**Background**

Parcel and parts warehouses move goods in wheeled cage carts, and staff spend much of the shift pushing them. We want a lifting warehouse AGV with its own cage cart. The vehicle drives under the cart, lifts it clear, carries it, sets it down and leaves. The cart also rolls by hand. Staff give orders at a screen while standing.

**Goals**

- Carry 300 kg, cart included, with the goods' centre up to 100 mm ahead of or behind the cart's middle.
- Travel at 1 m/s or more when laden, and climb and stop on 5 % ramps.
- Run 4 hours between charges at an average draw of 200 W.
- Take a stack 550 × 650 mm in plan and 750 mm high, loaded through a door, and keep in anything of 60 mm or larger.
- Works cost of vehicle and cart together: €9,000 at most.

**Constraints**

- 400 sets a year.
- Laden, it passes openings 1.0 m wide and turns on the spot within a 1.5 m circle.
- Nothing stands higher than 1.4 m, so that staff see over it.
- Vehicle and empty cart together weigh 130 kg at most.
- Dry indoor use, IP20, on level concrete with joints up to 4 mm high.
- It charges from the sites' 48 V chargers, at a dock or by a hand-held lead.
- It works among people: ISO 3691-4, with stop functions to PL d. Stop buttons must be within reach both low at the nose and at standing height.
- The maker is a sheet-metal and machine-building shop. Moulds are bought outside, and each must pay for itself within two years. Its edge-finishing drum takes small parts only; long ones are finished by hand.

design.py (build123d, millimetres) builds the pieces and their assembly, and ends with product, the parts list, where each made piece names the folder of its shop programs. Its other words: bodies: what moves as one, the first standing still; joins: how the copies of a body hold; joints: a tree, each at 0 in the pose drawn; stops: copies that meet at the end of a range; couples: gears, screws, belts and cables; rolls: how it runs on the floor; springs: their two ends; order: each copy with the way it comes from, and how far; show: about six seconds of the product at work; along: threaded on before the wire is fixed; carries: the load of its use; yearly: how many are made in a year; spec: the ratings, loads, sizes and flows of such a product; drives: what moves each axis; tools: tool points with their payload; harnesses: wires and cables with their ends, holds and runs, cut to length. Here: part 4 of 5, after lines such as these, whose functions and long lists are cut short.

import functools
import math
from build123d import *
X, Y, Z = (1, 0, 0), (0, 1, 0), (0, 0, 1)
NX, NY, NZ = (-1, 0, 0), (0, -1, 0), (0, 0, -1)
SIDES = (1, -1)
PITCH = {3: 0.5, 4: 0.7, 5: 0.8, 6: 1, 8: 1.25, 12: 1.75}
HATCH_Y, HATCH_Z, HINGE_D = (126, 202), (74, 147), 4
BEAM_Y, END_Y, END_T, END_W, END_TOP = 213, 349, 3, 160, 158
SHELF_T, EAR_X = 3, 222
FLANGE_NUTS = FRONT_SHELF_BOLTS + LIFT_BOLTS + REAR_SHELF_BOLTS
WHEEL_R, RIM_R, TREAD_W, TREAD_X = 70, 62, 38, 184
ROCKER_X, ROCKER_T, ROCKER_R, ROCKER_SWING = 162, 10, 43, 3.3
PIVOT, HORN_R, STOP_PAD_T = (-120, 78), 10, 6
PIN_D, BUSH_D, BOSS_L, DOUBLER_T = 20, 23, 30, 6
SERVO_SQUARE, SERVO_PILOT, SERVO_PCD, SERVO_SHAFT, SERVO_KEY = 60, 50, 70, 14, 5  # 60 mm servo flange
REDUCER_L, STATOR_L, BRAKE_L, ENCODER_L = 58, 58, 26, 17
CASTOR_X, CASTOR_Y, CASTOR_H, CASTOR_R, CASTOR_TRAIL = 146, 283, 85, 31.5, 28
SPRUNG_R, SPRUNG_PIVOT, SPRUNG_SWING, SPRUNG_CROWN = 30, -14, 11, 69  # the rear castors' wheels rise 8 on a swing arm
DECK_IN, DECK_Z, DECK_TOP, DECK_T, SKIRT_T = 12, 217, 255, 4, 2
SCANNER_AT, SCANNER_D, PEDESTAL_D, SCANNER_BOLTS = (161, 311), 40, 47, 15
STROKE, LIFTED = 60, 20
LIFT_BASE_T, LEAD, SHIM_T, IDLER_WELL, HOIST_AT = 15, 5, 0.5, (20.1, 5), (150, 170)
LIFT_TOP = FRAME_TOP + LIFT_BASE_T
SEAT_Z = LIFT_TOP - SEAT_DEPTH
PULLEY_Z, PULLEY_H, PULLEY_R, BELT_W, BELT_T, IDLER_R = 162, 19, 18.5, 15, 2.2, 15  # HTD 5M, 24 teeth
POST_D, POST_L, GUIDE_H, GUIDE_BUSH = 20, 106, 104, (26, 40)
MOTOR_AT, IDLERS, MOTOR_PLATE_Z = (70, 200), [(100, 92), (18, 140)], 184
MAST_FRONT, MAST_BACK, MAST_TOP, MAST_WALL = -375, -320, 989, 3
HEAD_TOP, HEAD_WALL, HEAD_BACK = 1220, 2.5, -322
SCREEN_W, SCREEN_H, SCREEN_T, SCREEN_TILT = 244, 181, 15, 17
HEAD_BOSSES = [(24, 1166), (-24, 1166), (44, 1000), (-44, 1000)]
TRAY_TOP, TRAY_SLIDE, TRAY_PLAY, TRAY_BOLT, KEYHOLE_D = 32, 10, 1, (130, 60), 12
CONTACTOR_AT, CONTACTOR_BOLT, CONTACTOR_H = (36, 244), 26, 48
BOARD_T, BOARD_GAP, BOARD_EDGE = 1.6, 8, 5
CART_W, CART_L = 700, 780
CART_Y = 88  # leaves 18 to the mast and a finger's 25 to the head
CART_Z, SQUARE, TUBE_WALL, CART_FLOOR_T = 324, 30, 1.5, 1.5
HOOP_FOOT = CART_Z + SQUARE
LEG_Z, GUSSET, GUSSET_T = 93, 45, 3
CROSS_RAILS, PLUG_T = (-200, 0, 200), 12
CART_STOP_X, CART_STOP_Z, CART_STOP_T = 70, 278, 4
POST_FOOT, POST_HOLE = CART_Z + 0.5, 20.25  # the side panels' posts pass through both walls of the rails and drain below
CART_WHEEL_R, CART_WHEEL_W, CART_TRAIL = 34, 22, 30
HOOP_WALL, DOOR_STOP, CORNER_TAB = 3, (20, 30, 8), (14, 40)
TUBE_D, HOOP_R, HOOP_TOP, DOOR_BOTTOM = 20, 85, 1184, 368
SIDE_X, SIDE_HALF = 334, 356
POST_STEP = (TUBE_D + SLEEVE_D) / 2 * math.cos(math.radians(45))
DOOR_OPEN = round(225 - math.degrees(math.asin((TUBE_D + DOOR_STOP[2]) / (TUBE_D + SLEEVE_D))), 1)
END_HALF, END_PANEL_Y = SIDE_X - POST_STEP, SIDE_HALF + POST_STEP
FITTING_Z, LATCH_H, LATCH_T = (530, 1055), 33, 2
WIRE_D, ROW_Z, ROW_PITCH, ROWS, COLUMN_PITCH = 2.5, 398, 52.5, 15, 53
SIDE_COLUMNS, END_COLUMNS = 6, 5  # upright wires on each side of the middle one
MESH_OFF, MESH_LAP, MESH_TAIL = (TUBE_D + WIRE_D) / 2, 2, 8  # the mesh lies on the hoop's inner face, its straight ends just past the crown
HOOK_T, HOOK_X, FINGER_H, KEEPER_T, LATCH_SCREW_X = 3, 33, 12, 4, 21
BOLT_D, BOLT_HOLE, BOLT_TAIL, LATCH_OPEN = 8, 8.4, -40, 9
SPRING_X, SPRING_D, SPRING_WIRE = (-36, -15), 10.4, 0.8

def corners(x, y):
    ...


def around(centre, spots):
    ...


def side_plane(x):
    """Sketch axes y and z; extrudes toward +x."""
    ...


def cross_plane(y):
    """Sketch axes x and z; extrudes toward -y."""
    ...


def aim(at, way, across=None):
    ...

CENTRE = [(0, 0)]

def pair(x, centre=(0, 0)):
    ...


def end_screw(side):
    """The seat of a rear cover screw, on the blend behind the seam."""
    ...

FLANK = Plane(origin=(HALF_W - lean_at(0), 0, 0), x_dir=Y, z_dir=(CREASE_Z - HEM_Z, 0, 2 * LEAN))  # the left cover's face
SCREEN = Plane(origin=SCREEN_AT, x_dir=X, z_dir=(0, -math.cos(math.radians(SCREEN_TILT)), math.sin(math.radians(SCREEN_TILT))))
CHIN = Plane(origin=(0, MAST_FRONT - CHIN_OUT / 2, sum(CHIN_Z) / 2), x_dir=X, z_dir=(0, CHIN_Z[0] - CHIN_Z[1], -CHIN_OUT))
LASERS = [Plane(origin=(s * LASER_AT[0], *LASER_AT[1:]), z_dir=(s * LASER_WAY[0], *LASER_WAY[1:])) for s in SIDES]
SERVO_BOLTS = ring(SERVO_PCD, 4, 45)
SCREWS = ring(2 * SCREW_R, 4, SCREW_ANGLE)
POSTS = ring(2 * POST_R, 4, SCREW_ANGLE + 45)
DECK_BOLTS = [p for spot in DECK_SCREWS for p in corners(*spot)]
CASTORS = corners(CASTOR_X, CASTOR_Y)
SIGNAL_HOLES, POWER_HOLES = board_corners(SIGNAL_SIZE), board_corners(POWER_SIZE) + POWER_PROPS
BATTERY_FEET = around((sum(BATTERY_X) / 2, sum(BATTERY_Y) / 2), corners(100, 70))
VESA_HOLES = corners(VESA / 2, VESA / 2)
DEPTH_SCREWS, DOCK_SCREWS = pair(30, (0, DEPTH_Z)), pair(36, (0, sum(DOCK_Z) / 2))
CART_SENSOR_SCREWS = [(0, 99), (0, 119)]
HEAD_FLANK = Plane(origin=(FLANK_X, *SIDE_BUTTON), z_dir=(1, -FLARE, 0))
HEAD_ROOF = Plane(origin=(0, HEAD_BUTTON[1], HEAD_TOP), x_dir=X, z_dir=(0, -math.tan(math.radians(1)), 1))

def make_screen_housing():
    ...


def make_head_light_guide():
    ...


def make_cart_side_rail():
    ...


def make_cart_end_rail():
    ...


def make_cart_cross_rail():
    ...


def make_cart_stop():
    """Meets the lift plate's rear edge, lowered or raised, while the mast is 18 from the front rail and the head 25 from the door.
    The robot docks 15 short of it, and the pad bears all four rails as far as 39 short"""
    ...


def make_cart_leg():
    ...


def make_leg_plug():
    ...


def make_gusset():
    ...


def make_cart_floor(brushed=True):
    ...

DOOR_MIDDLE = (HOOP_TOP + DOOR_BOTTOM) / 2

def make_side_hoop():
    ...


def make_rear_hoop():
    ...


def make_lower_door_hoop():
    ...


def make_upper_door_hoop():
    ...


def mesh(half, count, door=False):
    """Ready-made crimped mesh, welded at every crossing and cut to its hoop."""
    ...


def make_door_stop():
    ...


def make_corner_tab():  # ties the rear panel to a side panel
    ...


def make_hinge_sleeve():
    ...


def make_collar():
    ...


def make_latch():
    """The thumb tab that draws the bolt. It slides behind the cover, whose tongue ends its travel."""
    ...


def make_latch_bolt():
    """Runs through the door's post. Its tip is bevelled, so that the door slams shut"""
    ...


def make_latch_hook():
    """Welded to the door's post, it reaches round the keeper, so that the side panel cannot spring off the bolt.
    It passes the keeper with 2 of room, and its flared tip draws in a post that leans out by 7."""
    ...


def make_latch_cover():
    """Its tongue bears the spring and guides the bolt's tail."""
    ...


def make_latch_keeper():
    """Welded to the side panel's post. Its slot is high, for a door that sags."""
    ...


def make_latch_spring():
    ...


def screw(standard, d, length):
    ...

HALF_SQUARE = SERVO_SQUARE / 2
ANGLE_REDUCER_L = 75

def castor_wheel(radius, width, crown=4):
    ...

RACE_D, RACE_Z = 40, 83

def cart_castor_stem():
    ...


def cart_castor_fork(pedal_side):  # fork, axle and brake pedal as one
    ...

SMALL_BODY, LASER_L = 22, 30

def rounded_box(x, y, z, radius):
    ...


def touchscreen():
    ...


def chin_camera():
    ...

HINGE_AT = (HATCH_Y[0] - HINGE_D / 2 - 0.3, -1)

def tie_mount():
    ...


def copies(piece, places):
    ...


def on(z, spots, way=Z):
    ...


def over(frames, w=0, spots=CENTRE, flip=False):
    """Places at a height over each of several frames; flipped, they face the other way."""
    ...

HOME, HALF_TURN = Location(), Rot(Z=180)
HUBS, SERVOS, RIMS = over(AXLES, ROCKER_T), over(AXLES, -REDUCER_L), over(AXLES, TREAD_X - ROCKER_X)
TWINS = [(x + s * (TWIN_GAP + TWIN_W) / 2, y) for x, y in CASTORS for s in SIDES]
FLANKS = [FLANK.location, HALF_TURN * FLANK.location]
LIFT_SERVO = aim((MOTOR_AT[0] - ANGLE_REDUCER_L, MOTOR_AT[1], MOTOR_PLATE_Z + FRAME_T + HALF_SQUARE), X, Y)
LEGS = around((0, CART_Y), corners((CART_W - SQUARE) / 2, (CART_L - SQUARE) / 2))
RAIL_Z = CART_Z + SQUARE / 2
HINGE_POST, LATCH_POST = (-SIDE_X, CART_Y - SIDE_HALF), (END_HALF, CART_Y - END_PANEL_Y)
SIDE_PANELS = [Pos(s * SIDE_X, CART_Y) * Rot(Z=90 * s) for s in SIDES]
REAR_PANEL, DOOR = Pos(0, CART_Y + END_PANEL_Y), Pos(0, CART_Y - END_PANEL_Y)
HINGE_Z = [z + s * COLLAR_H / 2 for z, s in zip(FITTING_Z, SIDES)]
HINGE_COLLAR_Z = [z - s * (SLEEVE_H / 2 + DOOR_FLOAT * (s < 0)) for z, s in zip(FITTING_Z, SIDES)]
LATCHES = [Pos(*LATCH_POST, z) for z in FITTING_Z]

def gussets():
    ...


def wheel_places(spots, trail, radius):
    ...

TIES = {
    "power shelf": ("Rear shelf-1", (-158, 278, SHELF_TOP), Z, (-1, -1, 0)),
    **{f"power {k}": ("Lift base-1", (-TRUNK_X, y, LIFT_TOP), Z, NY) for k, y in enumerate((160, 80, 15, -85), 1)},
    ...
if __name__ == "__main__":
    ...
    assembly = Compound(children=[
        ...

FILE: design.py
        *copies(screw(7380, 5, 8), over([cross_plane(MAST_BACK)], 0, HEAD_BOSSES, True)),  # Head back screw
        *copies(make_screen_housing(), over([SCREEN])),  # Screen housing
        *copies(touchscreen(), over([SCREEN])),  # Touchscreen
        *copies(screw(7380, 4, 10), over([SCREEN], -HEAD_WALL, VESA_HOLES, True)),  # Screen screw
        *copies(make_head_light_guide(), over([SCREEN])),  # Head light guide
        *copies(rounded_box((-50, 50), (SCREEN_H / 2 - 7.5, SCREEN_H / 2 - 2.5), (3, SCREEN_T - 8), 1), over([SCREEN])),  # Head light strip
        *copies(chin_camera(), over([CHIN])),  # Chin camera
        *copies(tie_mount(), [aim(at, up, along) for _, at, up, along in TIES.values()]),  # Tie mount
        *copies(make_cart_side_rail(), [aim((s * (CART_W - SQUARE) / 2, CART_Y, RAIL_Z), Y, (s, 0, 0)) for s in SIDES]),  # Cart side rail
        *copies(make_cart_end_rail(), [aim((0, CART_Y - s * (CART_L - SQUARE) / 2, RAIL_Z), X, (0, -s, 0)) for s in SIDES]),  # Cart end rail
        *copies(make_cart_cross_rail(), [aim((0, CART_Y + y, RAIL_Z), X, Y) for y in CROSS_RAILS]),  # Cart cross rail
        *copies(make_cart_stop(), over([side_plane(s * CART_STOP_X) for s in SIDES])),  # Cart stop
        *copies(make_cart_leg(), on((LEG_Z + CART_Z) / 2, LEGS)),  # Cart leg
        *copies(make_leg_plug(), on(LEG_Z, LEGS)),  # Leg plug
        *copies(make_gusset(), gussets()),  # Gusset
        *copies(make_cart_floor(), [Pos(0, CART_Y, CART_Z + SQUARE)]),  # Cart floor
        *copies(cart_castor_stem(), on(0, LEGS)),  # Cart castor stem
        *copies(cart_castor_fork(-1), on(0, LEGS[:2])),  # Front castor fork
        *copies(cart_castor_fork(1), on(0, LEGS[2:])),  # Rear castor fork
        *copies(castor_wheel(CART_WHEEL_R, CART_WHEEL_W), wheel_places(LEGS, CART_TRAIL, CART_WHEEL_R)),  # Cart wheel
        *copies(make_side_hoop(), [panel * Pos(Z=POST_FOOT) for panel in SIDE_PANELS]),  # Side hoop
        *copies(make_rear_hoop(), [REAR_PANEL * Pos(Z=HOOP_FOOT)]),  # Rear hoop
        *copies(make_lower_door_hoop(), [DOOR * Pos(Z=DOOR_MIDDLE) * Rot(Y=180)]),  # Lower door hoop
        *copies(make_upper_door_hoop(), [DOOR * Pos(Z=DOOR_MIDDLE)]),  # Upper door hoop
        *copies(mesh(SIDE_HALF, SIDE_COLUMNS), [panel * Pos(Y=MESH_OFF) for panel in SIDE_PANELS]),  # Side mesh
        *copies(mesh(END_HALF, END_COLUMNS), [REAR_PANEL * Pos(Y=-MESH_OFF)]),  # Rear mesh
        *copies(mesh(END_HALF, END_COLUMNS, door=True), [DOOR * Pos(Y=MESH_OFF)]),  # Door mesh
        *copies(make_hinge_sleeve(), [Pos(*HINGE_POST, z) for z in HINGE_Z]),  # Hinge sleeve
        *copies(make_collar(), [Pos(*HINGE_POST, z) for z in HINGE_COLLAR_Z]),  # Collar
        *copies(make_door_stop(), [aim((HINGE_POST[0], HINGE_POST[1] + (TUBE_D + DOOR_STOP[0]) / 2, z + s * ROW_PITCH), X, Y) for z, s in zip(FITTING_Z, SIDES)]),  # Door stop
        *copies(make_corner_tab(), [aim((s * (SIDE_X - POST_STEP / 2), CART_Y + SIDE_HALF + POST_STEP / 2, FITTING_Z[1]), (-s, 1, 0), (s, 1, 0)) for s in SIDES]),  # Corner tab
        *copies(make_latch(), LATCHES),  # Latch
        *copies(make_latch_bolt(), [latch * aim((BOLT_TAIL, 0, 0), X, NY) for latch in LATCHES]),  # Latch bolt
        *copies(make_latch_hook(), LATCHES),  # Latch hook
        *copies(make_latch_keeper(), [latch * side_plane(POST_STEP + TUBE_D / 2).location for latch in LATCHES]),  # Latch keeper
        *copies(make_latch_spring(), [latch * aim((SPRING_X[0], 0, 0), X) for latch in LATCHES]),  # Latch spring
        *copies(make_latch_cover(), LATCHES),  # Latch cover
        *copies(screw(7380, 4, 6), [latch * aim((LATCH_SCREW_X, -TUBE_D / 2 - HOOK_T - LATCH_T, 0), NY) for latch in LATCHES]),  # Latch screw
    ])


# ---------------------------------------------------------------- pieces

STEEL, STRONG_STEEL, ALLOY = "mild steel S235", "structural steel S355", "aluminium 6061-T6"
BLACK, GREY, ZINC = "black paint", "#3b3b3d paint", "zinc steel"
DARK, ORANGE, CYAN, YELLOW = "#38383a plastic", "#f5761e plastic", "#12f0f4 plastic", "#f7c23a plastic"
CASTOR = "twin-wheel AGV swivel plate castor, 2 x 63 mm crowned polyurethane wheels, 28 trail, 150 kg"
SPRUNG_CASTOR = "spring-loaded twin-wheel AGV swivel plate castor, 2 x 60 mm polyurethane wheels, 28 trail, 8 mm travel at 250 N/mm, 200 kg"
MESH = "crimped steel wire mesh 53 x 52.5 x 2.5, welded at the crossings, cut to size"
CART_CASTOR = "swivel stem castor M12, 68 mm polyurethane wheel, side brake, 100 kg"
WHEEL_SERVO = "brushless servo motor 48 V 280 W 0.8 Nm 3300 rpm, 60 flange, with 24 V 0.8 Nm spring brake and 17 bit SIL 2 absolute encoder"
LIFT_MOTOR = "brushless servo motor 48 V 200 W 0.64 Nm 3000 rpm, 60 flange, with 24 V 1.3 Nm spring brake and batteryless multi-turn absolute encoder"
WHEEL_REDUCER = "two-stage planetary reducer 20:1, size 60, with lip seal"
ANGLE_REDUCER = "right-angle planetary reducer 15:1, size 60"
BALL_SCREW = "ball screw 16 x 5 with flanged nut and wipers, end machined and keyed"
THRUST_BEARING = "angular contact ball bearing 7201 2RS, 12 x 32 x 10"
IDLER = "stud idler roller 30 x 16 with ball bearing, M8"
DOCK = "charging contact block 2 pole 60 V 20 A"
HATCH_HINGE = "torque hinge 73 x 28, 0.1 Nm"
MUSHROOM = "unibody mushroom push button 16 mm, 40 mm head, 24 V 3 A"


def made(folder, material, finish, **more):
    return {"folder": folder, "material": material, "finish": finish, **more}


def bought(name, finish, grams, threads=(), **more):
    return {"bought": name, "finish": finish, "grams": grams, **({"threads": threads} if threads else {}), **more}


def spot(frame, *point):
    return [round(v, 3) for v in (getattr(frame, "location", frame) * Pos(*point)).position]


def heading(frame, way=Z):
    return [round(b - a, 4) for a, b in zip(*((getattr(frame, "location", frame) * Pos(p)).position for p in ((0, 0, 0), way)))]


def tapped(d, spots, start, end, pitch=None, plane=Plane.XY):
    return [{"male": False, "d": d, "pitch": pitch or PITCH[d], "from": spot(plane, u, v, start), "to": spot(plane, u, v, end)} for u, v in spots]


def male(d, start, end, pitch=None, spots=CENTRE):
    return [{**thread, "male": True} for thread in tapped(d, spots, start, end, pitch)]


PIECES = {
    "Base plate": made("base_plate", STEEL, BLACK),
    "Left side frame": made("left_side_frame", STEEL, BLACK),
    "Right side frame": made("right_side_frame", STEEL, BLACK),
    "Cross beam": made("cross_beam", STEEL, BLACK),
    "Middle beam": made("middle_beam", STEEL, BLACK),
    "Castor seat": made("castor_seat", STEEL, BLACK),
    "Nose plate": made("nose_plate", STEEL, BLACK),
    "Tail plate": made("tail_plate", STEEL, BLACK),
    "Service plate": made("service_plate", STEEL, BLACK),
    "Bumper rail": made("bumper_rail", STEEL, BLACK),
    "Pivot doubler": made("pivot_doubler", STEEL, BLACK),
    "Pivot boss": made("pivot_boss", STEEL, BLACK),
    "Wheel well": made("wheel_well", STEEL, BLACK),
    "Battery ledge": made("battery_ledge", STEEL, BLACK),
    "Belly cover": made("belly_cover", "aluminium 5052-H32", BLACK),
    "Belly screw": {"bought": "ISO10642 M3x6", "finish": "blackened steel"},
    "Clinch nut": {"bought": "CLINCH M6"},
    "Front shelf": made("front_shelf", STEEL, ZINC),
    "Rear shelf": made("rear_shelf", STEEL, ZINC),
    "Shelf screw": {"bought": "ISO7380 M6x12", "finish": "blackened steel"},
    "Pillar": made("pillar", STEEL, ZINC),
    "Pillar screw": {"bought": "ISO7380 M8x20", "finish": "blackened steel"},
    "Castor plate": bought(CASTOR, ZINC, 190),
    "Castor fork": bought(CASTOR, ZINC, 210),
    "Castor wheel": bought(CASTOR, "black rubber", 75),
    "Sprung castor plate": bought(SPRUNG_CASTOR, ZINC, 190),
    "Sprung castor fork": bought(SPRUNG_CASTOR, ZINC, 280),
    "Sprung castor arm": bought(SPRUNG_CASTOR, ZINC, 110),
    "Sprung castor wheel": bought(SPRUNG_CASTOR, "black rubber", 70),
    "Castor screw": {"bought": "ISO4762 M6x12", "finish": "blackened steel"},
    "Rocker": made("rocker", STRONG_STEEL, BLACK),
    "Rocker boss": made("rocker_boss", STEEL, BLACK),
    "Castor pad": made("castor_pad", STEEL, BLACK),
    "Rocker bush": bought("flanged plain bush 20 x 23 x 15, bronze, bore H7 after pressing", "bronze", 18),
    "Pivot pin": made("pivot_pin", "steel C45", "blackened steel"),
    "Pivot screw": {"bought": "ISO4762 M8x80", "finish": "blackened steel"},
    "Spring peg": made("spring_peg", STEEL, "blackened steel"),
    "Wheel spring": made("wheel_spring", "spring steel", "blackened steel"),
    "Stop pad": bought("self-adhesive polyurethane pad 16 x 20 x 6, 95 Shore A", "black plastic", 1),
    "Hub carrier": made("hub_carrier", ALLOY, "aluminium"),
    "Hub screw": {"bought": "ISO4762 M5x25", "finish": "blackened steel"},
    "Hub bearing outer": {"bought": "BEARING 6205"},
    "Hub bearing inner": {"bought": "BEARING 6205"},
    "Bore circlip": bought("circlip DIN 472 52 x 2", "blackened steel", 9),
    "Shaft circlip": bought("circlip DIN 471 25 x 1.2", "blackened steel", 2),
    "Wheel shaft": made("wheel_shaft", "steel C45", "blackened steel"),
    "Rim": made("rim", ALLOY, GREY),
    "Tread": made("tread", "TPU", "#2b2b2d plastic"),
    "Wheel screw": {"bought": "ISO7380 M6x12", "finish": "blackened steel"},
    "Hub cap": made("hub_cap", "ABS", DARK),
    "Cap screw": {"bought": "ISO7380 M3x8", "finish": "blackened steel"},
    "Wheel reducer": bought(WHEEL_REDUCER, "aluminium", 750, tapped(5, SERVO_BOLTS, 0, -10) + tapped(4, SERVO_BOLTS, -REDUCER_L, 12 - REDUCER_L)),
    "Wheel reducer output": bought(WHEEL_REDUCER, "steel", 250),
    "Wheel reducer input": bought(WHEEL_REDUCER, "steel", 90),
    "Wheel stator": bought(WHEEL_SERVO, "black paint", 650),
    "Wheel rotor": bought(WHEEL_SERVO, "steel", 330),
    "Wheel brake": bought(WHEEL_SERVO, "steel", 350),
    "Wheel encoder": bought(WHEEL_SERVO, "black plastic", 60),
    "Motor screw": {"bought": "ISO4762 M4x16", "finish": "blackened steel"},
    "Lift base": made("lift_base", ALLOY, "black anodised aluminium"),
    "Belt guard": made("belt_guard", "steel DC01", BLACK),
    "Lift base screw": {"bought": "ISO7380 M6x25", "finish": "blackened steel"},
    "Bearing housing": made("bearing_housing", ALLOY, "aluminium"),
    "Guide housing": made("guide_housing", ALLOY, GREY),
    "Housing screw": {"bought": "ISO4762 M5x16", "finish": "blackened steel"},
    "Screw bearing outer": bought(THRUST_BEARING, "steel", 24),
    "Screw bearing inner": bought(THRUST_BEARING, "steel", 12),
    "Lock nut": bought("bearing lock nut M12 x 1", "blackened steel", 10, tapped(12, CENTRE, 0, 8, 1)),
    "Ball screw": bought(BALL_SCREW, "steel", 215, male(12, SEAT_Z, SEAT_Z - 11, 1)),
    "Ball nut": bought(BALL_SCREW, "steel", 190),
    "Nut sleeve": made("nut_sleeve", ALLOY, GREY),
    "Nut shim": made("nut_shim", "stainless steel 304", "stainless steel"),
    "Nut screw": {"bought": "ISO7380 M5x20", "finish": "blackened steel"},
    "Screw pulley": bought("toothed pulley HTD 5M 24 teeth x 15, bore 12 with keyway", "steel", 140),
    "Motor pulley": bought("toothed pulley HTD 5M 24 teeth x 15, bore 14 with keyway", "steel", 130, tapped(4, [(0, PULLEY_H / 2)], PULLEY_R, SERVO_SHAFT / 2, plane=Plane.XZ)),
    "Pulley set screw": {"bought": "ISO4026 M4x8"},
    "Lift belt": bought("toothed belt HTD 1100-5M-15, endless", "black rubber", 60, material="rubber"),
    "Idler post": made("idler_post", STEEL, ZINC),
    "Idler screw": {"bought": "ISO7380 M8x20", "finish": "blackened steel"},
    "Tension post": made("tension_post", STEEL, BLACK),
    "Tension slide": made("tension_slide", STEEL, BLACK),
    "Slide washer": {"bought": "ISO7089 M6"},
    "Slide screw": {"bought": "ISO4762 M6x20", "finish": "blackened steel"},
    "Lift cover": made("lift_cover", "aluminium 5052-H32", BLACK),
    "Lift cover screw": {"bought": "ISO7380 M3x5", "finish": "blackened steel"},
    "Idler stud": bought(IDLER, "steel", 25, male(8, 0, -9)),
    "Idler roller": bought(IDLER, "steel", 60),
    "Motor post": made("motor_post", STEEL, ZINC),
    "Motor post screw": {"bought": "ISO7380 M6x25", "finish": "blackened steel"},
    "Motor plate": made("motor_plate", STEEL, ZINC),
    "Motor plate screw": {"bought": "ISO4762 M6x12", "finish": "blackened steel"},
    "Lift reducer": bought(ANGLE_REDUCER, BLACK, 1100, tapped(5, SERVO_BOLTS, 0, -10) + tapped(4, around((0, -HALF_SQUARE), SERVO_BOLTS), ANGLE_REDUCER_L, ANGLE_REDUCER_L - 12, plane=Plane.YZ)),
    "Lift reducer output": bought(ANGLE_REDUCER, "steel", 250),
    "Lift reducer input": bought(ANGLE_REDUCER, "steel", 120),
    "Reducer screw": {"bought": "ISO7380 M5x12", "finish": "blackened steel"},
    "Lift stator": bought(LIFT_MOTOR, "black paint", 600),
    "Lift rotor": bought(LIFT_MOTOR, "steel", 300),
    "Lift brake": bought(LIFT_MOTOR, "steel", 350),
    "Lift encoder": bought(LIFT_MOTOR, "black plastic", 60),
    "Guide bush": bought("oil-free bronze bush 20 x 26 x 40, bore D9", "bronze", 70),
    "Guide post": made("guide_post", "steel C45", "steel"),
    "Post washer": bought("heavy washer DIN 7349, 6.4 x 17 x 3", ZINC, 5),
    "Post screw": {"bought": "ISO4762 M6x20", "finish": "blackened steel"},
    "Lift carrier": made("lift_carrier", ALLOY, GREY),
    "Sleeve screw": {"bought": "ISO4762 M4x20", "finish": "blackened steel"},
    "Plate spacer": made("plate_spacer", ALLOY, GREY),
    "Spacer screw": {"bought": "ISO4762 M6x25", "finish": "blackened steel"},
    "Lift plate": made("lift_plate", ALLOY, GREY),
    "Lift plate screw": {"bought": "ISO10642 M6x20", "finish": "blackened steel"},
    "Lift pad": made("lift_pad", "rubber NBR", "black rubber"),
    "Switch flag": made("switch_flag", STEEL, "blackened steel"),
    "Flag screw": {"bought": "ISO4762 M6x20", "finish": "blackened steel"},
    "Switch bracket": made("switch_bracket", STEEL, "blackened steel"),
    "Bracket screw": {"bought": "ISO4762 M5x12", "finish": "blackened steel"},
    "Lift end sensor": bought("inductive proximity sensor M12, 24 V 0.2 W", "chrome", 20, male(12, 20, -15, 1)),
    "Sensor nut": bought("sensor nut M12 x 1", "chrome", 4, tapped(12, CENTRE, 0, 4, 1)),
    "Cart sensor": bought("diffuse photoelectric sensor 24 V 0.5 W", "black plastic", 15, tapped(3, CART_SENSOR_SCREWS, -SHELF_T, -SHELF_T - 11, plane=Plane.XZ)),
    "Sensor screw": {"bought": "ISO7380 M3x8", "finish": "blackened steel"},
    "Battery": bought("lithium-ion NMC battery pack 48 V 25 Ah, 13S5P of 21700 cells, with BMS protection, thermistor and CAN", "blue plastic", 6100, tapped(4, BATTERY_FEET, 0, 10)),
    "Battery tray": made("battery_tray", STEEL, BLACK),
    "Battery screw": {"bought": "ISO10642 M4x10", "finish": "blackened steel"},
    "Tray screw": {"bought": "ISO7380 M6x12", "finish": "blackened steel"},
    "Servo driver": bought("servo driver 48 V 10 A, 25 A peak, CANopen, two-channel STO (PL e), 24 V logic and brake inputs, brake release input, encoder feed-through, brake chopper", "black paint", 280),
    "Converter": bought("DC-DC converter 48 V to 24 V 5 A, common ground, with enable input", "aluminium", 280),
    "Contactor": bought("DC contactor 50 A 72 V, coil 24 V 3 W", "black plastic", 190, male(5, CONTACTOR_H, CONTACTOR_H + 10, spots=pair(11))),
    "Terminal nut": {"bought": "ISO7040 M5"},
    "Computer": bought("fanless navigation computer 24 V 20 W with inertial sensor, CAN and Wi-Fi", "aluminium", 380),
    "Safety controller": bought("AGV safety controller 24 V 4 W, PL d category 3: two scanners with field switching, two safe speed inputs, two-channel stop and key, two 8k2 edges, reset; six monitored outputs of 2 A", YELLOW, 140),
    "Brake resistor": bought("aluminium-housed braking resistor 6.8 ohm, 60 V, 1 kJ a stop", "aluminium", 35),
    "Unit screw": {"bought": "ISO4762 M3x6", "finish": "blackened steel"},
    "Signal board": made("signal_board", "FR4", "green plastic"),
    "Power board": made("power_board", "FR4", "green plastic"),
    "Board standoff": bought("hex spacer M3 x 8, male-female", "brass", 2, male(3, 0, -3) + tapped(3, CENTRE, BOARD_GAP, BOARD_GAP - 6)),
    "Board screw": {"bought": "ISO7380 M3x6", "finish": "blackened steel"},
    "Isolator": bought("rotary battery isolator switch 60 V 32 A", ORANGE, 60, male(22, 7, -END_T, 1.5)),
    "Charge socket": bought("panel charging socket 2 pole + 2 pilot contacts 60 V 20 A", "black plastic", 25, male(22, 0, -SMALL_BODY, 1.5)),
    "Dock block": bought(DOCK, "black plastic", 70),
    "Dock plus contact": bought(DOCK, "copper", 10),
    "Dock minus contact": bought(DOCK, "copper", 10),
    "Dock screw": {"bought": "ISO4762 M3x12", "finish": "blackened steel"},
    "Bumper": made("bumper", "rubber EPDM", "black rubber"),
    "Ribbon switch": bought("ribbon switch for contact edges, 24 V, 8k2 end resistor", "yellow plastic", 45),
    "Edge foam": bought("self-adhesive soft foam strip 9 x 10", "black rubber", 6, material="foam"),
    "Grommet": bought("rubber grommet for a 12 mm hole, bore 9", "black rubber", 1, material="rubber"),
    "Nose panel": made("nose_panel", "PC-ABS", DARK),
    "Nose screw": {"bought": "ISO4762 M3x6", "finish": "blackened steel"},
    "Nose light guide": made("nose_light_guide", "PC", CYAN),
    "Nose light strip": bought("flexible dotless COB LED strip 24 V 3 W, cyan, 10 x 420", "white plastic", 12),
    "Left laser pod": made("left_laser_pod", "PA12", DARK),
    "Right laser pod": made("right_laser_pod", "PA12", DARK),
    "Corner laser": bought("line laser module 8 x 29, 24 V 0.2 W, class 1", "black paint", 6),
    "Depth camera": bought("stereo depth camera, USB 5 V 2 W", "black plastic", 45, tapped(3, [(x, 0) for x, _ in DEPTH_SCREWS], 0, 7)),
    "Colour camera": bought("barrel camera M16 with rear socket, USB 5 V 1 W", "black plastic", 15, male(16, 0, -SMALL_BODY, 1)),
    "Silver button": bought("stainless push button 16 mm, 2 NO, 24 V 2 A", "#e4e4e6 paint", 16, male(16, 0, -SMALL_BODY, 1)),
    "Small panel nut": bought("panel nut M16 x 1", "chrome", 3, tapped(16, CENTRE, 0, 3, 1)),
    "Stop button": bought("unibody emergency stop button 16 mm, 30 mm head, 2 NC, 24 V 3 A", "#ee2a32 plastic", 16, male(16, 0, -SMALL_BODY, 1)),
    "Stop legend": bought("yellow legend disc for a 16 mm stop button", YELLOW, 1),
    "Stop collar": bought("yellow collar for a 16 mm stop button", YELLOW, 1),
    "Green button": bought(MUSHROOM, "#12cfa6 plastic", 18, male(16, 0, -SMALL_BODY, 1)),
    "Green bezel": bought(MUSHROOM, "chrome", 5),
    "Pause button": bought("raised push button 16 mm, 24 V 2 A", "chrome", 18, male(16, 0, -SMALL_BODY, 1)),
    "Large panel nut": bought("panel ring nut M22 x 1.5", "black plastic", 2, tapped(22, CENTRE, 0, 4, 1.5)),
    "Front cover": made("front_cover", "ABS", ORANGE),
    "Rear cover": made("front_cover", "ABS", ORANGE),
    "Tail panel": made("tail_panel", "PC-ABS", DARK),
    "Left cover": made("left_cover", "ABS", ORANGE),
    "Right cover": made("right_cover", "ABS", ORANGE),
    "Cover screw": bought("flanged button head screw M3 x 8", "blackened steel", 0.6, male(3, 0, -8)),
    "Cover top screw": bought("flanged button head screw M3 x 10", "blackened steel", 0.7, male(3, 0, -10)),
    "Hatch": made("hatch", "ABS", ORANGE),
    "Hinge fixed leaf": bought(HATCH_HINGE, ORANGE, 4),

    "Hinge moving leaf": bought(HATCH_HINGE, ORANGE, 4),
    "Hatch magnet": bought("neodymium disc magnet 8 x 2, 6 N", "chrome", 0.8),
    "Hatch striker": bought("self-adhesive steel disc 7.5 x 0.5", ZINC, 0.2),
    "Arch trim": made("arch_trim", "ABS", DARK),
    "Trim screw": {"bought": "ISO10642 M3x12", "finish": "blackened steel"},
    "Trim nut": {"bought": "ISO10511 M3"},
    "Foot screw": {"bought": "ISO7380 M3x8", "finish": "blackened steel"},
    "Deck floor": made("deck_floor", STEEL, GREY),
    "Deck skirt": made("deck_skirt", STEEL, GREY),
    "Deck neck": made("deck_neck", STEEL, GREY),
    "Mast socket": made("mast_socket", STEEL, GREY),
    "Socket arm": made("socket_arm", STEEL, GREY),
    "Deck rib": made("deck_rib", STEEL, GREY),
    "Deck standoff": bought("hex spacer M4 x 30, male-female", ZINC, 9, male(4, 0, -DECK_T) + tapped(4, CENTRE, 30, 22)),
    "Deck top": made("deck_top", "aluminium 5052-H32", GREY),
    "Deck screw": {"bought": "ISO10642 M4x10", "finish": "blackened steel"},
    "Scanner": bought("safety laser scanner 24 V 4 W, IEC 61496 type 3, SIL 2, PL d, 270 degrees, 3 m protective field, six field sets, two OSSD, USB data", "black plastic", 220, tapped(3, corners(SCANNER_BOLTS, SCANNER_BOLTS), DECK_TOP - DECK_T, DECK_TOP - DECK_T - 8)),
    "Scanner screw": {"bought": "ISO10642 M3x10", "finish": "blackened steel"},
    "Mast collar": made("mast_collar", "aluminium 5052-H32", GREY),
    "Collar screw": {"bought": "ISO10642 M3x8", "finish": "blackened steel"},
    "Mast": made("mast", "aluminium 6063-T6", GREY),
    "Mast screw": {"bought": "ISO7380 M6x10", "finish": "blackened steel"},
    "Head shell": made("head_shell", "PC-ABS", DARK),
    "Head insert": {"bought": "INSERT M5x6"},
    "Head screw": {"bought": "ISO7380 M5x10", "finish": "blackened steel"},
    "Head back": made("head_back", "aluminium 5052-H32", GREY),
    "Head back screw": {"bought": "ISO7380 M5x8", "finish": "blackened steel"},
    "Screen housing": made("screen_housing", "PC-ABS", DARK),
    "Touchscreen": bought("10.1 inch touchscreen 24 V 8 W, VESA 75", "#101012 plastic", 520, tapped(4, VESA_HOLES, HEAD_WALL, HEAD_WALL + 7)),
    "Screen screw": {"bought": "ISO7380 M4x10", "finish": "blackened steel"},
    "Head light guide": made("head_light_guide", "acrylic", CYAN),
    "Head light strip": bought("LED strip 24 V 1 W, cyan, 100 long", CYAN, 4),
    "Chin camera": bought("compact depth camera, USB 5 V 2 W", "black plastic", 30),
    "Tie mount": bought("adhesive cable tie mount 12 x 12", "white plastic", 1),
    "Cart side rail": made("cart_side_rail", STEEL, GREY),
    "Cart end rail": made("cart_end_rail", STEEL, GREY),
    "Cart cross rail": made("cart_cross_rail", STEEL, GREY),
    "Cart stop": made("cart_stop", STEEL, GREY),
    "Cart leg": made("cart_leg", STEEL, GREY),
    "Leg plug": made("leg_plug", STEEL, GREY),
    "Gusset": made("gusset", STEEL, GREY),
    "Cart floor": made("cart_floor", STEEL, GREY),
    "Cart castor stem": bought(CART_CASTOR, GREY, 80, male(12, LEG_Z, LEG_Z + 15)),
    "Front castor fork": bought(CART_CASTOR, GREY, 190),
    "Rear castor fork": bought(CART_CASTOR, GREY, 190),
    "Cart wheel": bought(CART_CASTOR, DARK, 110),
    "Side hoop": made("side_hoop", STRONG_STEEL, GREY),
    "Rear hoop": made("rear_hoop", STEEL, GREY),
    "Lower door hoop": made("lower_door_hoop", STEEL, GREY),
    "Upper door hoop": made("upper_door_hoop", STEEL, GREY),
    "Side mesh": bought(f"{MESH} 716 x 830", GREY, 830, material=STEEL),
    "Rear mesh": bought(f"{MESH} 640 x 830", GREY, 720, material=STEEL),
    "Door mesh": bought(f"{MESH} 640 x 820", GREY, 715, material=STEEL),
    "Hinge sleeve": made("hinge_sleeve", STEEL, GREY),
    "Collar": made("collar", STEEL, GREY),
    "Door stop": made("door_stop", STEEL, GREY),
    "Corner tab": made("corner_tab", STEEL, GREY),
    "Latch": made("latch", STEEL, GREY),
    "Latch bolt": made("latch_bolt", "stainless steel 304", "stainless steel"),
    "Latch hook": made("latch_hook", STEEL, GREY),
    "Latch keeper": made("latch_keeper", STEEL, GREY),
    "Latch spring": made("latch_spring", "stainless steel 304", "stainless steel"),
    "Latch cover": made("latch_cover", STEEL, GREY),
    "Latch screw": {"bought": "ISO7380 M4x6", "finish": "blackened steel"},
}


# ---------------------------------------------------------------- bodies, joins and joints


def span(name, first, last):
    return [f"{name}-{k}" for k in range(first, last + 1)]


def lot(k, *names, each=1):
    """The k-th set of copies of each piece."""
    return [copy for name in names for copy in span(name, (k - 1) * each + 1, k * each)]


HANDS = [(1, "left", 1), (2, "right", -1)]
FOUR, EIGHT = range(1, 5), range(1, 9)
DOOR_HOOPS = lot(1, "Lower door hoop", "Upper door hoop")
CROSS_MEMBERS = span("Cart end rail", 1, 2) + span("Cart cross rail", 1, len(CROSS_RAILS))
FORKS = span("Front castor fork", 1, 2) + span("Rear castor fork", 1, 2)
CASTOR_PLATES, CASTOR_FORKS = (lot(1, f"Castor {name}", f"Sprung castor {name}", each=2) for name in ("plate", "fork"))
CASTOR_WHEELS = lot(1, "Castor wheel", "Sprung castor wheel", each=4)
CASTOR_AXLES = ["castor fork 1", "castor fork 2", "castor arm 1", "castor arm 2"]

BODIES = {
    "chassis": ["Base plate-1"],
    **{f"{hand} rocker": lot(k, "Rocker", "Rocker boss", "Castor pad", "Castor plate", "Hub carrier", "Bore circlip", "Wheel reducer", "Wheel stator", "Wheel brake", "Wheel encoder")
       + lot(k, "Rocker bush", "Hub bearing outer", each=2) + lot(k, "Castor screw", "Hub screw", "Motor screw", each=4) for k, hand, _ in HANDS},
    **{f"{hand} wheel": lot(k, "Wheel shaft", "Shaft circlip", "Rim", "Tread", "Hub cap", "Wheel reducer output")
       + lot(k, "Hub bearing inner", each=2) + lot(k, "Wheel screw", each=4) + lot(k, "Cap screw", each=6) for k, hand, _ in HANDS},
    **{f"{hand} rotor": lot(k, "Wheel rotor", "Wheel reducer input") for k, hand, _ in HANDS},
    **{f"castor fork {k}": [CASTOR_FORKS[k - 1]] for k in FOUR},
    **{f"castor arm {k}": lot(k, "Sprung castor arm") for k in (1, 2)},
    **{f"castor wheel {k}": [CASTOR_WHEELS[k - 1]] for k in EIGHT},
    "lift": lot(1, "Lift carrier", "Lift plate", "Lift pad", "Switch flag", "Flag screw") + span("Nut screw", 1, 16) + span("Sleeve screw", 1, 8)
    + lot(1, "Ball nut", "Nut sleeve", "Nut shim", "Guide post", "Post washer", "Post screw", "Plate spacer", "Spacer screw", "Lift plate screw", each=4),
    **{f"lift screw {k}": lot(k, "Ball screw", "Screw pulley", "Lock nut") + lot(k, "Screw bearing inner", each=2) for k in FOUR},
    "motor pulley": lot(1, "Motor pulley", "Pulley set screw", "Lift reducer output"),
    "lift rotor": lot(1, "Lift rotor", "Lift reducer input"),
    **{f"idler {k}": lot(k, "Idler roller") for k in (1, 2)},
    "hatch": lot(1, "Hatch", "Hinge moving leaf", "Hatch striker"),
    "cart": lot(1, "Cart floor", "Rear hoop", "Rear mesh") + CROSS_MEMBERS + lot(1, "Cart side rail", "Cart stop", "Side hoop", "Side mesh", "Collar", "Door stop", "Corner tab", "Latch keeper", each=2)
    + lot(1, "Cart leg", "Leg plug", "Cart castor stem", each=4) + span("Gusset", 1, 8),
    **{f"cart fork {k}": [FORKS[k - 1]] for k in FOUR},
    **{f"cart wheel {k}": lot(k, "Cart wheel") for k in FOUR},
    "door": DOOR_HOOPS + lot(1, "Hinge sleeve", "Latch hook", "Latch cover", "Latch screw", "Latch spring", each=2) + ["Door mesh-1"],
    **{f"latch {k}": lot(k, "Latch", "Latch bolt") for k in (1, 2)},
}


def joined(how, one, *others):
    return [[one, other, how] for other in others]


def paired(how, first, second, count):
    return [[f"{first}-{k}", f"{second}-{k}", how] for k in range(1, count + 1)]


SIDE_FRAMES = ["Left side frame-1", "Right side frame-1"]
JOINS = [
    # MIG fillet welds: frame, rockers, deck and the cart's base. Rocker bosses and tension post are welded only on the side where they stand out
    *joined("weld", "Base plate-1", *SIDE_FRAMES, *lot(1, "Cross beam", "Bumper rail", each=2), *lot(1, "Nose plate", "Tail plate", "Service plate")),
    *(j for k, frame in enumerate(SIDE_FRAMES, 1) for j in joined("weld", frame, *lot(k, "Castor seat", "Pivot boss"), *span("Cross beam", 1, 2), "Nose plate-1", "Tail plate-1")),
    *(j for k, frame in enumerate(SIDE_FRAMES, 1) for j in joined("weld", f"Pivot doubler-{k}", frame, f"Pivot boss-{k}", "Cross beam-1", "Base plate-1")),
    *(j for k in (1, 2) for j in joined("weld", f"Castor seat-{k}", "Cross beam-2", "Tail plate-1")),
    *joined("weld", "Middle beam-1", "Base plate-1", *SIDE_FRAMES),
    *joined("weld", "Base plate-1", *span("Wheel well", 1, 4)),
    *(j for k, frame in enumerate(SIDE_FRAMES, 1) for j in joined("weld", f"Battery ledge-{k}", frame, "Middle beam-1", "Cross beam-2")),
    *paired("weld", "Rocker", "Rocker boss", 2),
    *paired("weld", "Rocker", "Castor pad", 2),
    *joined("weld", "Deck floor-1", "Mast socket-1", "Deck rib-1", *lot(1, "Socket arm", "Deck skirt", "Deck neck", each=2)),
    *(j for k in (1, 2) for j in joined("weld", f"Socket arm-{k}", "Mast socket-1", "Deck rib-1")),
    ["Deck neck-1", "Deck neck-2", "weld"],
    ["Deck skirt-1", "Deck skirt-2", "weld"],
    ["Tension slide-1", "Tension post-1", "weld"],
    *(j for k in (1, 2) for j in joined("weld", f"Cart side rail-{k}", *CROSS_MEMBERS, f"Cart leg-{k}", f"Cart leg-{k + 2}", f"Gusset-{2 * k}", f"Gusset-{2 * k + 4}", "Cart floor-1")),
    *(j for k in (1, 2) for j in joined("weld", f"Cart end rail-{k}", *lot(k, "Cart leg", each=2), f"Gusset-{4 * k - 3}", f"Gusset-{4 * k - 1}", "Cart floor-1")),
    *(j for k in FOUR for j in joined("weld", f"Cart leg-{k}", f"Leg plug-{k}", *lot(k, "Gusset", each=2))),
    *joined("weld", "Cart floor-1", *span("Cart cross rail", 1, len(CROSS_RAILS))),
    *(j for k in (1, 2) for j in joined("weld", f"Cart stop-{k}", "Cart end rail-2", CROSS_MEMBERS[-1])),
    # TIG welds: hoops, hinges and latches
    *joined("weld", "Cart floor-1", "Side hoop-1", "Side hoop-2", "Rear hoop-1"),
    *paired("weld", "Cart side rail", "Side hoop", 2),
    ["Cart end rail-2", "Rear hoop-1", "weld"],
    *joined("weld", "Side hoop-2", "Collar-1", "Collar-2", "Door stop-1", "Door stop-2"),
    *(j for k in (1, 2) for j in joined("weld", f"Corner tab-{k}", f"Side hoop-{k}", "Rear hoop-1")),
    *joined("weld", "Lower door hoop-1", "Upper door hoop-1", "Hinge sleeve-1", "Latch hook-1"),
    *joined("weld", "Upper door hoop-1", "Hinge sleeve-2", "Latch hook-2"),
    *paired("weld", "Latch", "Latch bolt", 2),
    *joined("weld", "Side hoop-1", *span("Latch keeper", 1, 2)),
    # Resistance welds where the wires cross the hoops; MIG tacks where they stand on the floor
    *paired("weld", "Side hoop", "Side mesh", 2),
    ["Rear hoop-1", "Rear mesh-1", "weld"],
    *joined("weld", "Door mesh-1", *DOOR_HOOPS),
    *joined("weld", "Cart floor-1", "Side mesh-1", "Side mesh-2", "Rear mesh-1"),
    *([frame, f"Spring peg-{k}", "press"] for k, frame in enumerate(SIDE_FRAMES, 1)),
    *(j for k in (1, 2) for j in joined("press", f"Rocker boss-{k}", *lot(k, "Rocker bush", each=2))),
    *paired("press", "Guide housing", "Guide bush", 4),
    *(j for k, frame in enumerate(SIDE_FRAMES, 1) for j in joined("press", frame, *lot(k, "Clinch nut", each=len(FLANGE_NUTS)))),
    *joined("press", "Head shell-1", *span("Head insert", 1, 6)),  # knurled and melted in
    *(j for k, frame in enumerate(SIDE_FRAMES, 1) for j in joined("glue", frame, *lot(k, "Stop pad", each=2))),
    *paired("overmould", "Tread", "Rim", 2),
    *paired("snap", "Shaft circlip", "Wheel shaft", 2),
    *paired("snap", "Bore circlip", "Hub carrier", 2),
    *paired("glue", "Bumper", "Bumper rail", 2),
    *paired("glue", "Edge foam", "Bumper rail", 2),
    *paired("glue", "Edge foam", "Ribbon switch", 2),
    *joined("glue", "Nose panel-1", *lot(1, "Nose light guide", "Nose light strip", "Left laser pod", "Right laser pod")),
    *joined("glue", "Screen housing-1", "Head light guide-1", "Head light strip-1"),
    ["Corner laser-1", "Left laser pod-1", "glue"],
    ["Corner laser-2", "Right laser pod-1", "glue"],
    ["Chin camera-1", "Head shell-1", "glue"],
    ["Hinge fixed leaf-1", "Left cover-1", "glue"],
    ["Hinge moving leaf-1", "Hatch-1", "glue"],
    ["Hatch magnet-1", "Left cover-1", "glue"],
    ["Hatch striker-1", "Hatch-1", "glue"],
    ["Lift pad-1", "Lift plate-1", "glue"],
    *([f"Tie mount-{k}", host, "glue"] for k, (host, *_) in enumerate(TIES.values(), 1)),
]


def hinge(name, parent, at, axis, **more):
    return {"name": name, "type": "hinge", "on": parent, "moves": name, "at": list(at), "axis": list(axis), **more}


CART_CLEAR = 700
JOINTS = [
    # Only an uneven floor swings a rocker: the wheel goes 11 mm above or below the castors' plane.
    *(hinge(f"{hand} rocker", "chassis", (s * (ROCKER_X + BOSS_L / 2), *PIVOT), X, range=[-ROCKER_SWING, ROCKER_SWING], holds_by="load") for _, hand, s in HANDS),
    *(hinge(f"{hand} wheel", f"{hand} rocker", (s * (TREAD_X + TREAD_W / 2), 0, WHEEL_R), X) for _, hand, s in HANDS),
    *(hinge(f"{hand} rotor", f"{hand} rocker", spot(SERVOS[k - 1], 0, 0, -STATOR_L / 2), X) for k, hand, _ in HANDS),
    *(hinge(f"castor fork {k}", parent, (*c, CASTOR_H - 11), Z) for k, c, parent in zip(FOUR, CASTORS, ("left rocker", "right rocker", "chassis", "chassis"))),
    *(hinge(f"castor arm {k}", f"castor fork {k + 2}", (x, y + SPRUNG_PIVOT, SPRUNG_R), X, range=[0, SPRUNG_SWING], holds_by="load") for k, (x, y) in enumerate(CASTORS[2:], 1)),
    *(hinge(f"castor wheel {k + 1}", CASTOR_AXLES[k // 2], (x, y + CASTOR_TRAIL, CASTOR_R if y < 0 else SPRUNG_R), X) for k, (x, y) in enumerate(TWINS)),
    {"name": "lift", "type": "slide", "on": "chassis", "moves": "lift", "at": [*POSTS[0], LIFT_TOP + GUIDE_H], "axis": Z, "range": [-LIFTED, STROKE - LIFTED]},
    *(hinge(f"lift screw {k}", "chassis", (*c, LIFT_TOP), Z) for k, c in zip(FOUR, SCREWS)),
    hinge("motor pulley", "chassis", (*MOTOR_AT, MOTOR_PLATE_Z), Z),
    hinge("lift rotor", "chassis", spot(LIFT_SERVO, 0, 0, -STATOR_L / 2), X),
    *(hinge(f"idler {k}", "chassis", (*c, PULLEY_Z + PULLEY_H / 2), Z) for k, c in enumerate(IDLERS, 1)),
    hinge("hatch", "chassis", spot(FLANK, HINGE_AT[0], sum(HATCH_Z) / 2, HINGE_AT[1]), heading(FLANK, NY), range=[0, 90], holds_by=["Hinge fixed leaf-1", "Hinge moving leaf-1"]),
    # The cart is drawn against its stops. It rests on the pad by friction, and below lift 0 it stays on its own wheels while the robot drives out
    {"name": "cart", "type": "slide", "on": "lift", "moves": "cart", "at": [0, CART_Y, CART_Z], "axis": Y, "range": [0, CART_CLEAR], "loose": True},
    *(hinge(f"cart fork {k}", "cart", (*c, RACE_Z), Z) for k, c in zip(FOUR, LEGS)),
    *(hinge(f"cart wheel {k}", f"cart fork {k}", (x, y + CART_TRAIL, CART_WHEEL_R), X) for k, (x, y) in zip(FOUR, LEGS)),
    hinge("door", "cart", (*HINGE_POST, DOOR_MIDDLE), NZ, range=[0, DOOR_OPEN], holds_by="hand", after={"cart": CART_CLEAR, "latch 1": LATCH_OPEN, "latch 2": LATCH_OPEN}),
    *({"name": f"latch {k}", "type": "slide", "on": "door", "moves": f"latch {k}", "at": [*LATCH_POST, z], "axis": NX, "range": [0, LATCH_OPEN]} for k, z in enumerate(FITTING_Z, 1)),
]

WHEEL_RATIO, LIFT_RATIO = 20, 15
COUPLES = [
    *({"follows": f"{hand} rotor", "drive": f"{hand} wheel", "ratio": WHEEL_RATIO, "between": lot(k, "Wheel reducer input", "Wheel reducer output"), "unit": True} for k, hand, _ in HANDS),
    *({"follows": f"lift screw {k}", "drive": "lift", "ratio": -360 / LEAD, "between": lot(k, "Ball screw", "Ball nut"), "unit": True} for k in FOUR),
    {"follows": "motor pulley", "drive": "lift screw 1", "between": ["Motor pulley-1", "Screw pulley-1"], "belt": "Lift belt-1"},
    *({"follows": f"idler {k}", "drive": "motor pulley", "between": [f"Idler roller-{k}", "Motor pulley-1"], "belt": "Lift belt-1", "crossed": True} for k in (1, 2)),
    {"follows": "lift rotor", "drive": "motor pulley", "ratio": LIFT_RATIO, "between": lot(1, "Lift reducer input", "Lift reducer output"), "unit": True},
]


# ---------------------------------------------------------------- order of assembly


def put(what, way=None, travel=40, **more):
    step = {"put": [what] if isinstance(what, str) else what, **more}
    return {**step, "from": list(way), "travel": travel} if way else step


def group(name, *steps):
    return {"group": name, "steps": list(steps)}


def castor(k):
    unit = [CASTOR_PLATES[k - 1], CASTOR_FORKS[k - 1], *CASTOR_WHEELS[2 * k - 2 : 2 * k], *(lot(k - 2, "Sprung castor arm") if k > 2 else [])]
    return [put(unit, NZ, 100), put(lot(k, "Castor screw", each=4), NZ, 100)]


def drive_unit(k, hand, s):
    out, back = (s, 0, 0), (-s, 0, 0)
    return [
        group(f"{hand} hub", put(f"Hub carrier-{k}"), *(put(lot(n, "Hub bearing outer", "Hub bearing inner"), out) for n in (2 * k - 1, 2 * k)),
              put(f"Bore circlip-{k}", out), put(f"Wheel shaft-{k}", out, 50), put(f"Shaft circlip-{k}", back)),
        group(f"{hand} tyre", put(f"Rim-{k}"), put(f"Tread-{k}", out, 50)),
        group(f"{hand} drive", put(f"Rocker-{k}"), put(f"Rocker boss-{k}", out), put(f"Castor pad-{k}", NY, 80), put(f"Rocker bush-{2 * k - 1}", back), put(f"Rocker bush-{2 * k}", out),
              put(f"@{hand} hub", out), put(lot(k, "Wheel reducer", "Wheel reducer output", "Wheel reducer input"), back, 60), put(lot(k, "Hub screw", each=4), out, 70),
              put(lot(k, "Wheel stator", "Wheel rotor", "Wheel brake", "Wheel encoder"), back), put(lot(k, "Motor screw", each=4), back, 120),
              put(f"@{hand} tyre", out, 60), put(lot(k, "Wheel screw", each=4), out), put(f"Hub cap-{k}", out), put(lot(k, "Cap screw", each=6), out)),
        put(f"@{hand} drive", out, 260), put(f"Pivot pin-{k}", out, 120), put(f"Pivot screw-{k}", out, 120), put(f"Wheel spring-{k}", path=[[0, 35, 0], [s * 90, 0, 0]]), *castor(k),
    ]


def screw_unit(k):
    return [
        group(f"screw unit {k}", put(lot(k, "Ball screw", "Ball nut")), put(f"Nut sleeve-{k}", Z, 80), put(lot(k, "Nut screw", each=4), NZ, 120), put(f"Screw pulley-{k}", NZ, 70),
              put(f"Bearing housing-{k}", NZ), *(put(lot(n, "Screw bearing outer", "Screw bearing inner"), NZ) for n in (2 * k, 2 * k - 1)), put(f"Lock nut-{k}", NZ)),
        put(f"@screw unit {k}", Z, 170),
    ]


def panel_fit(unit, nut, way):
    return [put(unit, way, 50), put(nut, [-v for v in way], 45)]


def latch_unit(k):
    return [group(f"latch {k}", put(f"Latch bolt-{k}"), put(f"Latch-{k}", NX), put(f"Latch spring-{k}", NX, 60)), group(f"door half {k}", put(DOOR_HOOPS[k - 1]), put(f"@latch {k}", path=[[-50, 0, 0], [0, -40, 0]]))]


def ties_on(*hosts):
    return [put(f"Tie mount-{k}", up, 12) for k, (host, _, up, _) in enumerate(TIES.values(), 1) if host in hosts]


# Screws that clamp metal go in with medium thread locker; those through plastics have a nylon patch.
ORDER = [
    # Frame
    put("Base plate-1"), put(span("Wheel well", 1, 4), Z), put(span("Cross beam", 1, 2) + ["Middle beam-1"], Z, 70), put(lot(1, "Nose plate", "Tail plate"), Z, 70), put(span("Castor seat", 1, 2), Z, 90),
    *(step for k, hand, s in HANDS for step in (group(f"{hand} side", put(SIDE_FRAMES[k - 1]), put(lot(k, "Clinch nut", each=len(FLANGE_NUTS)), NZ), put(f"Pivot doubler-{k}", (-s, 0, 0)), put(f"Pivot boss-{k}", (-s, 0, 0))), put(f"@{hand} side", Z, 140))),
    *(put(f"Battery ledge-{k}", Z, 120) for k in (1, 2)), put("Service plate-1", Z, 120), put(span("Bumper rail", 1, 2), Z, 140),
    put("Isolator-1", path=[[-21, 0, 0], [0, -118, 0], [80, 0, 0]]), put("Large panel nut-1", X), put("Charge socket-1", X), put("Large panel nut-2", path=[[-23, 0, 0], [0, 0, 70]]),
    *(put([*lot(k, "Stop pad", each=2), f"Spring peg-{k}"], path=[[0, 0, -20], [s * 100, 0, 0]]) for k, _, s in HANDS), *castor(3), *castor(4),
    *(step for hand in HANDS for step in drive_unit(*hand)),
    # Supply
    put([*span("Servo driver", 1, 2), "Converter-1", *span("Contactor", 1, 2)], Z, 140), put(span("Unit screw", 1, 10) + span("Terminal nut", 1, 4), Z, 140),
    put(span("Board standoff", 5, 4 + len(POWER_HOLES)), Z, 140), put("Power board-1", Z, 140), put(span("Board screw", 5, 4 + len(POWER_HOLES)), Z, 140),
    put(lot(1, "Dock block", "Dock plus contact", "Dock minus contact"), Y), put(span("Dock screw", 1, 2), Y), put("Depth camera-1", NY), put(span("Sensor screw", 3, 4), Y, 20),
    put("Grommet-1", NY, 10), put("Grommet-2", Y, 10), *ties_on("Base plate-1", "Cross beam-1", "Castor seat-1"),
    # Lift
    group("carrier", put("Lift carrier-1"), put(span("Plate spacer", 1, 4), Z), put(span("Spacer screw", 1, 4), NZ), put("Switch flag-1", NZ), put("Flag screw-1", Z)),
    group("sensors", put("Switch bracket-1"), put(span("Lift end sensor", 1, 2), NY), put(span("Sensor nut", 1, 2), NY), put(span("Sensor nut", 3, 4), Y), put("Cart sensor-1", Y), put(span("Sensor screw", 1, 2), NY)),
    group("lift drive", put(lot(1, "Lift reducer", "Lift reducer output", "Lift reducer input")), put(lot(1, "Lift stator", "Lift rotor", "Lift brake", "Lift encoder"), NX), put(lot(3, "Motor screw", each=4), NX, 120),
          put("Motor plate-1", NZ), put(span("Reducer screw", 1, 4), NZ), put("Motor pulley-1", NZ), put("Pulley set screw-1", Y)),
    group("tensioner", put("Tension slide-1"), put("Tension post-1", Z)),
    *(group(f"guide {k}", put(f"Guide housing-{k}"), put(f"Guide bush-{k}", Z, 60), put(f"Guide post-{k}", NZ, 170)) for k in FOUR),
    # The endless belt is laid loose round the screws before the gearmotor goes on, and only then slipped onto its pulleys
    group("lift unit", put("Lift base-1"), *(put(f"@guide {k}", Z) for k in FOUR), put("@tensioner", Z, 160), put(span("Slide washer", 1, 2), Z, 160), put(span("Slide screw", 1, 2), Z, 160),
          *(step for k in FOUR for step in screw_unit(k)), put(span("Housing screw", 1, 24), Z, 160),
          put(["Idler post-1"] + span("Motor post", 1, 4), Z, 160), put(["Idler screw-1"] + span("Motor post screw", 1, 4), NZ), put("Brake resistor-1", Z), put(span("Unit screw", 15, 16), Z, 160),
          *(put(lot(k, "Idler stud", "Idler roller"), Z, 140) for k in (1, 2)), put("@lift drive", Z, 140), put(span("Motor plate screw", 1, 4), Z, 120), put("Lift belt-1", in_place="wound"),
          put("@sensors", Z, 160), put(span("Bracket screw", 1, 2), Z, 160), *ties_on("Lift base-1")),
    put("@lift unit", Z, 80), put(span("Belt guard", 1, 2), Z, 200), put(span("Lift base screw", 1, 6), Z, 200),
    # Shelves
    group("front tray", put("Front shelf-1"), put(span("Pillar", 1, 2), Z), put(span("Pillar screw", 1, 2), NZ), put("Computer-1", Z, 100), put(span("Unit screw", 13, 14), Z, 100),
          put(span("Board standoff", 1, 4), Z, 100), put("Signal board-1", Z, 100), put(span("Board screw", 1, 4), Z, 100), *ties_on("Computer-1")),
    group("rear tray", put("Rear shelf-1"), put(span("Pillar", 3, 4), Z), put(span("Pillar screw", 3, 4), NZ), put("Servo driver-3", Z, 100), put(span("Unit screw", 11, 12), Z, 100), *ties_on("Rear shelf-1")),
    put("@rear tray", Z, 200), put("@front tray", Z, 200), put(span("Shelf screw", 1, 8), Z, 200),
    # Bumpers
    *(step for k, way in ((1, NY), (2, Y)) for step in (group(f"edge {k}", put(f"Edge foam-{k}"), put(f"Ribbon switch-{k}", way, 260), put(f"Bumper-{k}", way, 260)), put(f"@edge {k}", way, 260))),
    # Deck, mast and head
    group("deck", put("Deck floor-1"), put(span("Deck neck", 1, 1), NZ), put(span("Deck neck", 2, 2), NZ), put("Mast socket-1", Z), put(span("Socket arm", 1, 2), Z), put("Deck rib-1", Z), put("Deck skirt-1", Z, 100), put("Deck skirt-2", Z, 100),
          put(span("Deck standoff", 1, len(DECK_BOLTS)), Z, 90), put(span("Scanner", 1, 2), Z, 110), put("Safety controller-1", Z, 90), put(span("Unit screw", 17, 18), Z, 90), *ties_on("Deck floor-1", "Deck rib-1")),
    put("@deck", Z, 140), put(span("Pillar screw", 5, 8), Z, 120),
    group("column", put("Mast-1"), put("Colour camera-2", NY), put("Small panel nut-4", path=[[0, 25, 0], [0, 0, 130]])),
    put("@column", Z, 110), put(span("Mast screw", 1, 4), NY),
    group("display", put("Screen housing-1"), put("Touchscreen-1", heading(SCREEN)), put("Head light strip-1", heading(SCREEN, Y)), put("Head light guide-1", heading(SCREEN, Y))),
    group("head", put("Head shell-1"), put(span("Head insert", 1, 2), NY, 90), put(span("Head insert", 3, 6), Y), put("Chin camera-1", Y, 120), put("@display", heading(SCREEN)), put(span("Screen screw", 1, 4), heading(SCREEN, NZ), 110),
          put(["Stop collar-1"], Z), put(["Stop button-2", *lot(1, "Green button", "Green bezel", "Pause button")], heading(HEAD_ROOF), 60), put(span("Small panel nut", 6, 8), path=[[v * 22 for v in heading(HEAD_ROOF, NZ)], [0, 70, 0]]),
          put("Silver button-3", heading(HEAD_FLANK)), put("Small panel nut-5", path=[[v * 24 for v in heading(HEAD_FLANK, NZ)], [0, 60, 0]]), *ties_on("Head shell-1")),
    put("@head", Z, 60), put(span("Head screw", 1, 2), NY), put("Head back-1", Y), put(span("Head back screw", 1, 4), Y),
    # Battery, end covers, nose and carrier: each comes off again with the rest in place.
    # For battery and belly cover the robot stands on two trestles; the pack's plugs lie behind the tail panel.
    # A wheel drive then comes out sideways, after its side cover, plugs, castor, spring, pivot screw and pin.
    group("pack", put("Battery tray-1"), put("Battery-1", Z, 70), put(span("Battery screw", 1, 4), NZ)),
    put("@pack", path=[[TRAY_SLIDE, 0, 0], [0, 0, -130]]), put(span("Tray screw", 1, 4), NZ), put("Belly cover-1", NZ), put(span("Belly screw", 1, 4), NZ),
    group("nose", put("Nose panel-1"), put("Nose light strip-1", NY, 60), put("Nose light guide-1", NY, 60), put("Left laser pod-1", X), put("Right laser pod-1", NX),
          *(put(f"Corner laser-{k}", heading(laser)) for k, laser in enumerate(LASERS, 1)), *panel_fit([*span("Silver button", 1, 2), "Colour camera-1"], span("Small panel nut", 1, 3), NY),
          put("Stop legend-1", NY), *panel_fit("Stop button-1", "Small panel nut-9", NY), *ties_on("Nose panel-1")),
    put("Front cover-1", NY, 140), put("Rear cover-1", Y, 140),
    *(put(f"Cover screw-{k}", heading(turn * end_screw(s).location)) for k, (turn, s) in enumerate([(turn, s) for turn in (HALF_TURN, HOME) for s in SIDES], 1)),
    put("@nose", NY, 90), put(span("Nose screw", 1, 4), NY), put("Tail panel-1", Y, 90), put(span("Nose screw", 5, 8), Y),
    put("Lift cover-1", Z, 80), put(span("Lift cover screw", 1, 4), Z, 80),
    put(span("Nut shim", 1, 4), Z, 60), put("@carrier", Z, 120), put(span("Post washer", 1, 4), Z), put(span("Post screw", 1, 4) + span("Sleeve screw", 1, 8), Z, 60),
    # Deck top, lift plate and side covers
    put("Deck top-1", path=[[0, 0, 80], [0, 80, 0]]), put(span("Deck screw", 1, len(DECK_BOLTS)) + span("Scanner screw", 1, 8), Z), put("Mast collar-1", Y, 60), put(span("Collar screw", 1, 2), Z),
    put("Lift plate-1", path=[[0, 0, 20], [0, 80, 0]]), put(span("Lift plate screw", 1, 4), Z), put("Lift pad-1", Z),
    group("flap", put("Hatch-1"), put("Hatch striker-1", NX)),
    group("left flank", put("Left cover-1"), put(lot(1, "Hinge fixed leaf", "Hinge moving leaf"), NX, 60), put("Hatch magnet-1", heading(FLANK)), put("@flap", X),
          put("Arch trim-1", heading(FLANK)), put(span("Trim screw", 1, 2), heading(FLANK)), put(span("Trim nut", 1, 2), heading(FLANK, NZ))),
    group("right flank", put("Right cover-1"), put("Arch trim-2", heading(FLANKS[1])), put(span("Trim screw", 3, 4), heading(FLANKS[1])), put(span("Trim nut", 3, 4), heading(FLANKS[1], NZ))),
    *(step for k, hand, s in HANDS for step in (put(f"@{hand} flank", (s, 0, 0), 80), put(lot(k + 2, "Cover screw", each=2) + lot(k, "Cover top screw", each=2), (s, 0, 0)), put(lot(k, "Foot screw", each=2), heading(FLANKS[k - 1])))),
    # Cart
    group("left panel", put("Side hoop-1"), put("Side mesh-1", NX)),
    group("right panel", put("Side hoop-2"), put("Collar-2", NZ, 760), put("Hinge sleeve-2", NZ, 760), put(span("Door stop", 1, 2), Y),
          put("Hinge sleeve-1", NZ, 240), put("Collar-1", NZ, 240), put("Side mesh-2", X)),
    group("rear panel", put("Rear hoop-1"), put("Rear mesh-1", NY)),
    *latch_unit(1), *latch_unit(2),
    group("door panel", put("@door half 1"), put("@door half 2", Z), put("Door mesh-1", Y)),
